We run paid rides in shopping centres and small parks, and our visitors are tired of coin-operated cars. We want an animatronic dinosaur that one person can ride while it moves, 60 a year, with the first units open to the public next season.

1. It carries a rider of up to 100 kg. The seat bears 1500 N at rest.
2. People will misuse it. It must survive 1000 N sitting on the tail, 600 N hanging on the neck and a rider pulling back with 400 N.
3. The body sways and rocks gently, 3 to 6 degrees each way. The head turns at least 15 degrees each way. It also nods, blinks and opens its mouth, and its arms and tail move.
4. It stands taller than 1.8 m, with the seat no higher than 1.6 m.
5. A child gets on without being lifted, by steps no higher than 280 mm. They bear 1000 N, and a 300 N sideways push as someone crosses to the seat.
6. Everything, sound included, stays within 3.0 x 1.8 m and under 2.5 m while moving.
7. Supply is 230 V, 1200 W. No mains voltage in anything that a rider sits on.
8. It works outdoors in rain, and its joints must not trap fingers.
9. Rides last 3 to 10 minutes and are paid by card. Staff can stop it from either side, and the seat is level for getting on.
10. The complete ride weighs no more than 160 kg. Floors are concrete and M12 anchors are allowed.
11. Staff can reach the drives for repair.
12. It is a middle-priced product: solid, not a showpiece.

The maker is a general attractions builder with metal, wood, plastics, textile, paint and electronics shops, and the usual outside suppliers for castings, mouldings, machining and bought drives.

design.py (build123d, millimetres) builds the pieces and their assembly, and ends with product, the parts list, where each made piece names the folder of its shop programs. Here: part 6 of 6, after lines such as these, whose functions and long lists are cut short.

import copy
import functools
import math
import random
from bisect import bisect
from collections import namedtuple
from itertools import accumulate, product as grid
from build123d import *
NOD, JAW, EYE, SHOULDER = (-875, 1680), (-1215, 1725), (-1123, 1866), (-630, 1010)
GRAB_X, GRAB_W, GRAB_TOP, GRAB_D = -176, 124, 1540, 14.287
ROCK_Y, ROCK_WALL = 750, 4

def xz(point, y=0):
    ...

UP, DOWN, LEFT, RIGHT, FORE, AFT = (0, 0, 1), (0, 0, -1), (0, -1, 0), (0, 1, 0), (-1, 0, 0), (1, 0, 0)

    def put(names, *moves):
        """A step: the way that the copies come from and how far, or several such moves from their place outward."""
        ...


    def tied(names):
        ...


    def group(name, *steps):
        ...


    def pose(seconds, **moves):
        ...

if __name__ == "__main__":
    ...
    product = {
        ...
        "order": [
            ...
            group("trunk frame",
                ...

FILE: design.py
                put("Cap screw M6x20-4..6", UP, 30, LEFT, 200), put("Tail crank", UP, 15, LEFT, 200), put("Set screw M6x10-2", (-0.78, -0.626, 0), 270),
                put("Small rod spacer-3", LEFT, 200), put("Small rod spacer-4", UP, 670),
                group("tail rod",
                    put("Tail rod"), put("Nut M8-3..4", (0.526, -0.851, 0), 80), put("Rod end M8-3, Rod end ball M8-3", (-0.526, 0.851, 0), 30),
                    put("Rod end M8-4, Rod end ball M8-4", (0.526, -0.851, 0), 30)),
                put("@tail rod", FORE, 1200), put("Cap screw M8x25-3", UP, 35, LEFT, 200), put("Cap screw M8x25-4", UP, 680),
                put("Bearing 6202 outer-1, Bearing 6202 inner-1", RIGHT, 130), put("Arm sleeve", LEFT, 220), put("Bearing 6202 outer-2, Bearing 6202 inner-2", LEFT, 130),
                put("Arm shaft", LEFT, 400), put("Arm shim-1", RIGHT, 180), put("Arm shim-2", LEFT, 180), put("Shaft collar", LEFT, 180), put("Set screw M6x6-9", FORE, 190),
                put("Arm lever", RIGHT, 180), put("Spring pin 6x32-1", (0.996, 0, -0.091), 1130), put("Arm crank", RIGHT, 200), put("Set screw M6x10-3", (0.082, 0, 0.997), 440),
                put("Arm pin spacer", RIGHT, 190), put("Small rod spacer-5", RIGHT, 170),
                group("arm rod",
                    put("Arm rod"), put("Nut M8-5..6", (-0.989, 0, 0.148), 100), put("Rod end M8-5, Rod end ball M8-5", (0.989, 0, -0.148), 20),
                    put("Rod end M8-6, Rod end ball M8-6", (-0.989, 0, 0.148), 20)),
                put("@arm rod", RIGHT, 170), put("Cap screw M8x45", RIGHT, 200), put("Cap screw M8x25-5", RIGHT, 180)),
            put("@trunk frame", UP, 50, LEFT, 490), put("Washer M14-5..6", LEFT, 130), put("Washer M14-7..8", RIGHT, 190), put("Cap screw M14x35-5..6", DOWN, 60, LEFT, 130),
            put("Cap screw M14x35-7..8", DOWN, 60, RIGHT, 180), put("Large rod spacer-3..4", LEFT, 220),
            group("pitch rod",
                put("Pitch rod"), put("Nut M12-7..8", (-0.403, 0, 0.915), 80), put("Rod end M12-3, Rod end ball M12-3", (0.403, 0, -0.915), 40),
                put("Rod end M12-4, Rod end ball M12-4", (-0.403, 0, 0.915), 40)),
            put("@pitch rod", LEFT, 220), put("Cap screw M12x35-3..4", LEFT, 240),
            group("neck",
                put("Neck foot"), put("Neck spine", UP, 10), put("Nod motor plate", RIGHT, 40), put("Nod lug-1", RIGHT, 40), put("Nod lug-2", LEFT, 40), put("Nod hub", LEFT, 80),
                put("Neck spoke-1", LEFT, 40), put("Neck spoke-2", RIGHT, 40), put("Neck spoke-3", LEFT, 60), put("Neck spoke-4", RIGHT, 60), put("Neck spoke-5", LEFT, 60),
                put("Neck spoke-6", RIGHT, 60), put("Neck hoop A", DOWN, 70), put("Neck hoop B", UP, 230), put("Neck hoop C", UP, 120), put("Neck stringer-1", LEFT, 10),
                put("Neck stringer-2", RIGHT, 10), put("Nod motor, Nod motor shaft", LEFT, 25, DOWN, 220), put("Cap screw M4x8-5..8", RIGHT, 70), put("Nod crank", RIGHT, 60),
                put("Set screw M5x8", (-0.922, 0, -0.388), 130), put("Bearing 6201 outer-1, Bearing 6201 inner-1", RIGHT, 60), put("Nod sleeve", LEFT, 100),
                put("Bearing 6201 outer-2, Bearing 6201 inner-2", LEFT, 60)),
            put("@neck", UP, 230), put("Cap screw M8x16-1", UP, 30, LEFT, 240), put("Cap screw M8x16-2", UP, 30, RIGHT, 290), put("Cap screw M8x16-3..4", UP, 410),
            put("Nod spacer-1", RIGHT, 280), put("Nod spacer-2", LEFT, 230),
            group("skull",
                put("Skull plate right"), put("Skull spacer-1..4", LEFT, 80), put("Nod pin boss", LEFT, 80), put("Skull plate left", LEFT, 10), put("Crest rod", UP, 80),
                put("Lid plate", LEFT, 130), put("Eye stem-1..2", FORE, 210), put("Jaw bush-1", LEFT, 50), put("Jaw bush-2", RIGHT, 50), put("Lid sleeve-1..2", AFT, 260),
                put("Jaw motor, Jaw motor shaft", LEFT, 28, AFT, 280), put("Cap screw M4x8-9..12", RIGHT, 60), put("Lid motor, Lid motor shaft", FORE, 14, (0, -0.8, 0.6), 130),
                put("Cap screw M3x6-1..2", AFT, 260), put("Lid switch", FORE, 210), put("Lid switch nut-1", FORE, 210), put("Lid switch nut-2", AFT, 260),
                group("jaw frame",
                    put("Jaw hub"), put("Jaw bone", LEFT, 40)),
                put("@jaw frame", FORE, 90), put("Jaw spindle", LEFT, 130), put("Set screw M6x8-1", (-0.072, 0, -0.997), 140), put("Jaw lever", RIGHT, 50),
                put("Set screw M6x8-2", (-0.072, 0, -0.997), 140), put("Jaw crank", RIGHT, 40), put("Set screw M4x6", (0.962, 0, 0.274), 270), put("Jaw link", RIGHT, 40),
                put("Shoulder screw 6x4-1..2", RIGHT, 40),
                group("left eye",
                    put("Eyeball-1"), put("Lower eyelid-1", DOWN, 30)),
                put("@left eye", FORE, 270),
                group("right eye",
                    put("Eyeball-2"), put("Lower eyelid-2", DOWN, 30)),
                put("@right eye", FORE, 270), put("Eyelid-1..2", UP, 220), put("Lid spindle-1..2", AFT, 260), put("Lid lever-1..2", AFT, 250),
                put("Set screw M3x4-1", (0, -0.581, -0.814), 50), put("Set screw M3x4-2", (0, -0.308, 0.951), 220), put("Lid spacer", AFT, 250),
                group("lid linkage",
                    put("Lid crank"), put("Lid link-1", AFT, 10), put("Lid link-2", AFT, 10), put("Shoulder screw 4x4-1", AFT, 20)),
                put("@lid linkage", AFT, 10, LEFT, 170), put("Set screw M3x4-3", (0, -0.822, 0.569), 130), put("Shoulder screw 4x2, Shoulder screw 4x4-2", AFT, 250)),
            put("@skull", UP, 120), put("Nod axle", LEFT, 310), put("Lock nut M10", RIGHT, 280), put("Small rod spacer-6..7", RIGHT, 280),
            group("nod rod",
                put("Nod rod"), put("Nut M8-7..8", (-0.415, 0, 0.91), 210), put("Rod end M8-7, Rod end ball M8-7", (0.415, 0, -0.91), 30),
                put("Rod end M8-8, Rod end ball M8-8", (-0.415, 0, 0.91), 30)),
            put("@nod rod", AFT, 20, (-0.415, 0, 0.91), 700), put("Cap screw M8x25-6", RIGHT, 290), put("Cap screw M8x30-3", RIGHT, 290),
            group("tail",
                put("Tail foot"), put("Tail drop", DOWN, 10), put("Tail spine", AFT, 10), put("Tail spoke A-1", LEFT, 40), put("Tail spoke A-2", RIGHT, 40),
                put("Tail spoke B-1", LEFT, 70), put("Tail spoke B-2", RIGHT, 70), put("Tail spoke C-1", LEFT, 70), put("Tail spoke C-2", RIGHT, 70),
                put("Tail hoop A", AFT, 10, DOWN, 30, AFT, 210), put("Tail hoop B", AFT, 10, DOWN, 15, AFT, 130), put("Tail hoop C", AFT, 60), put("Tail stringer", UP, 180),
                put("Tail socket", (0.92, 0, -0.391), 20), put("Tail whip", (0.92, 0, -0.391), 40)),
            put("@tail", UP, 1340), put("Cap screw M8x25-7..10", UP, 1060), put("Rib A-1", LEFT, 260), put("Rib B-1", LEFT, 260), put("Rib C-1", LEFT, 260), put("Rib D-1", LEFT, 260),
            put("Rib E-1", LEFT, 260), put("Rib F-1", LEFT, 260), put("Rib G-1", LEFT, 260), put("Keel rod", FORE, 1680), put("Hatch boss-1", RIGHT, 320),
            put("Hatch boss-2..3", LEFT, 270), put("Rib A-2", RIGHT, 310), put("Rib B-2", RIGHT, 310), put("Rib C-2", RIGHT, 310), put("Rib D-2", RIGHT, 310), put("Rib E-2", RIGHT, 310),
            put("Rib F-2", RIGHT, 310), put("Rib G-2", RIGHT, 310), put("Flank stringer-1", LEFT, 90), put("Flank stringer-2", RIGHT, 150), put("Trunk skin left", LEFT, 260),
            put("Trunk skin right", RIGHT, 310), put("Tail skin left", LEFT, 270), put("Tail skin right", RIGHT, 310),
            put("Neck skin left", LEFT, 270), put("Neck skin right", RIGHT, 310), put("Jaw skin left", LEFT, 270), put("Jaw skin right", RIGHT, 310), put("Tongue", UP, 450),
            group("head skin left",
                put("Head skin left"), put("Cheek lining-1", UP, 430), put("Palate", UP, 390)),
            put("@head skin left", LEFT, 310),
            group("head skin right",
                put("Head skin right"), put("Cheek lining-2", UP, 430)),
            put("@head skin right", RIGHT, 310), put("Inner haunch skin left", (0, 0.5, -0.87), 150, RIGHT, 30, FORE, 1700), put("Outer haunch skin left", LEFT, 110),
            put("Inner haunch skin right", (0, -0.5, -0.87), 150, LEFT, 30, FORE, 1700), put("Outer haunch skin right", RIGHT, 110), put("Inner leg skin left", RIGHT, 70, FORE, 1600),
            put("Outer leg skin left", LEFT, 130), put("Inner leg skin right", LEFT, 70, AFT, 1500), put("Outer leg skin right", RIGHT, 130), put("Toes-1..2", FORE, 1760),
            put("Toe claw-1..6", LEFT, 670), put("Inner knee sleeve left", RIGHT, 120, FORE, 1600), put("Outer knee sleeve left", LEFT, 130),
            put("Inner knee sleeve right", LEFT, 120, FORE, 1750), put("Outer knee sleeve right", RIGHT, 130), put("Belly hatch", DOWN, 260, FORE, 1700),
            put("Hatch washer-1..3", DOWN, 60, FORE, 1600), put("Cap screw M6x10-1..3", DOWN, 70, FORE, 1600), put("Neck sleeve left", LEFT, 330), put("Neck sleeve right", RIGHT, 330),
            put("Nape sleeve left", LEFT, 330), put("Nape sleeve right", RIGHT, 330), put("Tail sleeve left", LEFT, 330), put("Tail sleeve right", RIGHT, 330),
            put("Armpit skin left", LEFT, 200), put("Armpit skin right", RIGHT, 200),
            group("left arm",
                put("Arm hub-1"), put("Arm bone-1", DOWN, 10), put("Inner arm skin left", RIGHT, 30), put("Inner arm sleeve left", RIGHT, 70)),
            put("@left arm", LEFT, 200), put("Spring pin 6x32-2", (-0.996, 0, 0.091), 850), put("Outer arm skin left", LEFT, 200),
            put("Shoulder skin left", LEFT, 200), put("Outer arm sleeve left", LEFT, 200),
            group("right arm",
                put("Arm hub-2"), put("Arm bone-2", DOWN, 10), put("Inner arm skin right", LEFT, 30), put("Inner arm sleeve right", LEFT, 70)),
            put("@right arm", RIGHT, 200), put("Spring pin 6x32-3", (-0.996, 0, 0.091), 850), put("Outer arm skin right", RIGHT, 200),
            put("Shoulder skin right", RIGHT, 200), put("Outer arm sleeve right", RIGHT, 200),
            put("Finger-1", (-0.961, -0.257, -0.105), 100, UP, 1410), put("Finger-2", (-0.995, 0, -0.105), 100, UP, 1410), put("Finger-3", (-0.961, 0.257, -0.105), 100, LEFT, 220),
            put("Finger-4", (-0.961, -0.257, -0.105), 100, RIGHT, 220), put("Finger-5", (-0.995, 0, -0.105), 100, UP, 1410), put("Finger-6", (-0.961, 0.257, -0.105), 100, UP, 1410),
            put("Hand claw-1", (-0.696, -0.187, -0.693), 50, UP, 1470), put("Hand claw-2", (-0.721, 0, -0.693), 50, UP, 1460), put("Hand claw-3", (-0.696, 0.187, -0.693), 50, UP, 1470),
            put("Hand claw-4", (-0.696, -0.187, -0.693), 50, UP, 1470), put("Hand claw-5", (-0.721, 0, -0.693), 50, UP, 1460), put("Hand claw-6", (-0.696, 0.187, -0.693), 50, UP, 1470),
            put("Hand claw-7..8", (-0.423, 0, -0.906), 50, LEFT, 570),
            put("Saddle seat, Saddle flap left, Saddle flap right, Saddle pad left, Saddle pad right, Billet left, Billet right, Saddle ring-1..6, Stirrup leather left, "
                "Stirrup leather right, Stirrup-1..2, Stirrup tread-1..2", UP, 1140),
            put("Saddle bolt-1..4", UP, 730), put("Saddle plug-1..4", UP, 670), tied("Girth"), tied("Crupper"),
            group("stair frame",
                put("Stair runner-1"), put("Stair sill-1..2", RIGHT, 10), put("Stair runner-2", RIGHT, 10), put("Stair tie-1..2", LEFT, 10), put("Tie tab-1..2", LEFT, 10),
                put("Stair leg A-1..2", UP, 60), put("Stair leg B-1..2", UP, 90), put("Stair leg C-1..2", UP, 340), put("Stair leg D-1..2", UP, 590), put("Stair leg E-1..2", UP, 840),
                put("Stair rail-1..4", UP, 970), put("Stair sill-3", FORE, 40), put("Stair post-1..2", UP, 270), put("Tread bar-1..6", UP, 1030), put("Cross bar-1..6", RIGHT, 350),
                put("Tread deck A", UP, 1010), put("Tread deck B", UP, 760), put("Tread deck C", UP, 510), put("Tread deck D", UP, 260), put("Tread deck E", UP, 10)),
            put("@stair frame", RIGHT, 90), put("Cap screw M10x16-1", RIGHT, 30, FORE, 1120), put("Cap screw M10x16-2", RIGHT, 30, AFT, 930),
            group("rock",
                put("Rock"), put("Panel socket-1..2", LEFT, 60), put("Capped socket", LEFT, 60), put("Stop button-1", RIGHT, 140), put("Stop button-2", LEFT, 70), put("Card reader", RIGHT, 130),
                put("Panel nut-1", RIGHT, 80, DOWN, 200), put("Panel nut-2", RIGHT, 250, DOWN, 100), put("Panel nut-3", RIGHT, 80, DOWN, 190), put("Panel nut-4", LEFT, 50, DOWN, 1010),
                put("Panel nut-5", RIGHT, 80, DOWN, 960), put("Panel nut-6", LEFT, 35, DOWN, 1010), put("Gland-1..2", RIGHT, 40), put("Gland nut-1..2", LEFT, 130, DOWN, 100),
                put("Gland-3", LEFT, 40), put("Gland nut-3", RIGHT, 130, DOWN, 100),
                put("Socket cap", LEFT, 50), put("Motion socket, Motion plug", LEFT, 90), put("Cap screw M3x10-1..4", LEFT, 110), put("Nut M3-1..4", RIGHT, 130, DOWN, 100),
                put("Rivet nut-1..4", RIGHT, 70)),
            put("@rock", UP, 2100), put("Tread screw-1..12", UP, 2010),
            group("control box",
                put("Box chassis"), put("Box back", LEFT, 10), put("Rock door", RIGHT, 10), put("Door gasket", LEFT, 360), put("Gland-4..10", LEFT, 40), put("Large gland", LEFT, 40),
                put("Gland nut-4..10", RIGHT, 10, UP, 100), put("Large gland nut", RIGHT, 10, UP, 100), put("Filter fan", RIGHT, 60), put("Exit filter", RIGHT, 40), put("Breaker", RIGHT, 80),
                put("Time knob", RIGHT, 50), put("Cap screw M4x6-9..18", LEFT, 70, UP, 170), put("Panel nut-7", LEFT, 25, UP, 130), put("Power supply", RIGHT, 10, UP, 180),
                put("Contactor", UP, 180), put("Coil fuse", UP, 180), put("Cap screw M4x6-1..8", DOWN, 40), put("Earth stud-1", DOWN, 50), put("Nut M5-1", UP, 180),
                put("Standoff-1..4", UP, 180), put("Cap screw M3x6-3..6", DOWN, 40), put("Sequencer board", UP, 170), put("Cap screw M3x6-7..10", UP, 170),
                group("box cover",
                    put("Box cover"), put("Earth stud-2", UP, 20), put("Nut M5-2", DOWN, 40)),
                put("@box cover", LEFT, 5, UP, 70), put("Tapping screw-1..2", FORE, 60), put("Tapping screw-3..4", AFT, 60)),
            put("@control box", RIGHT, 440), put("Cap screw M5x12-1..4", RIGHT, 70), put("Speaker", UP, 10),
            group("stop post",
                put("Stop arm"), put("Stop flange", RIGHT, 10), put("Stop post", LEFT, 10), put("Stop post cap", UP, 10), put("Stop box", LEFT, 20),
                put("Cap screw M4x8-13..14", LEFT, 100)),
            put("@stop post", LEFT, 100), put("Cap screw M8x16-5..8", LEFT, 150),
        ],
        "show": [pose(1.5, roll=3.5, pitch=4.5, neck=18, nod=11, jaw=21, lid=0, arm=11, tail=-14),
                 pose(1.5, roll=0, pitch=-4.5, neck=0, nod=0, jaw=0, lid=54, arm=-11, tail=0),
                 pose(1.5, roll=-3.5, pitch=4.5, neck=-18, nod=-11, jaw=21, lid=0, arm=11, tail=14),
                 pose(1.5, roll=0, pitch=0, neck=0, nod=0, jaw=0, lid=0, arm=0, tail=0)],
        "spec": {"grams": 160000, "volts": 230, "watts": 1200,
                 "loads": [{"on": "Grab loop-1", "newtons": 400, "way": list(AFT), "at": [GRAB_X, 0, GRAB_TOP]},  # the rider's pull
                           {"on": "Tail spine-1", "newtons": 1000, "way": list(DOWN), "at": [800, 0, 807]},  # someone sits on the tail
                           {"on": "Nod hub-1", "newtons": 600, "way": list(DOWN), "at": list(xz(NOD))},  # or hangs on the neck
                           {"on": "Tread deck E-1", "newtons": 300, "way": list(RIGHT), "at": [-220, ROCK_Y, 1110]}]},  # the push of a step across to the saddle
    }
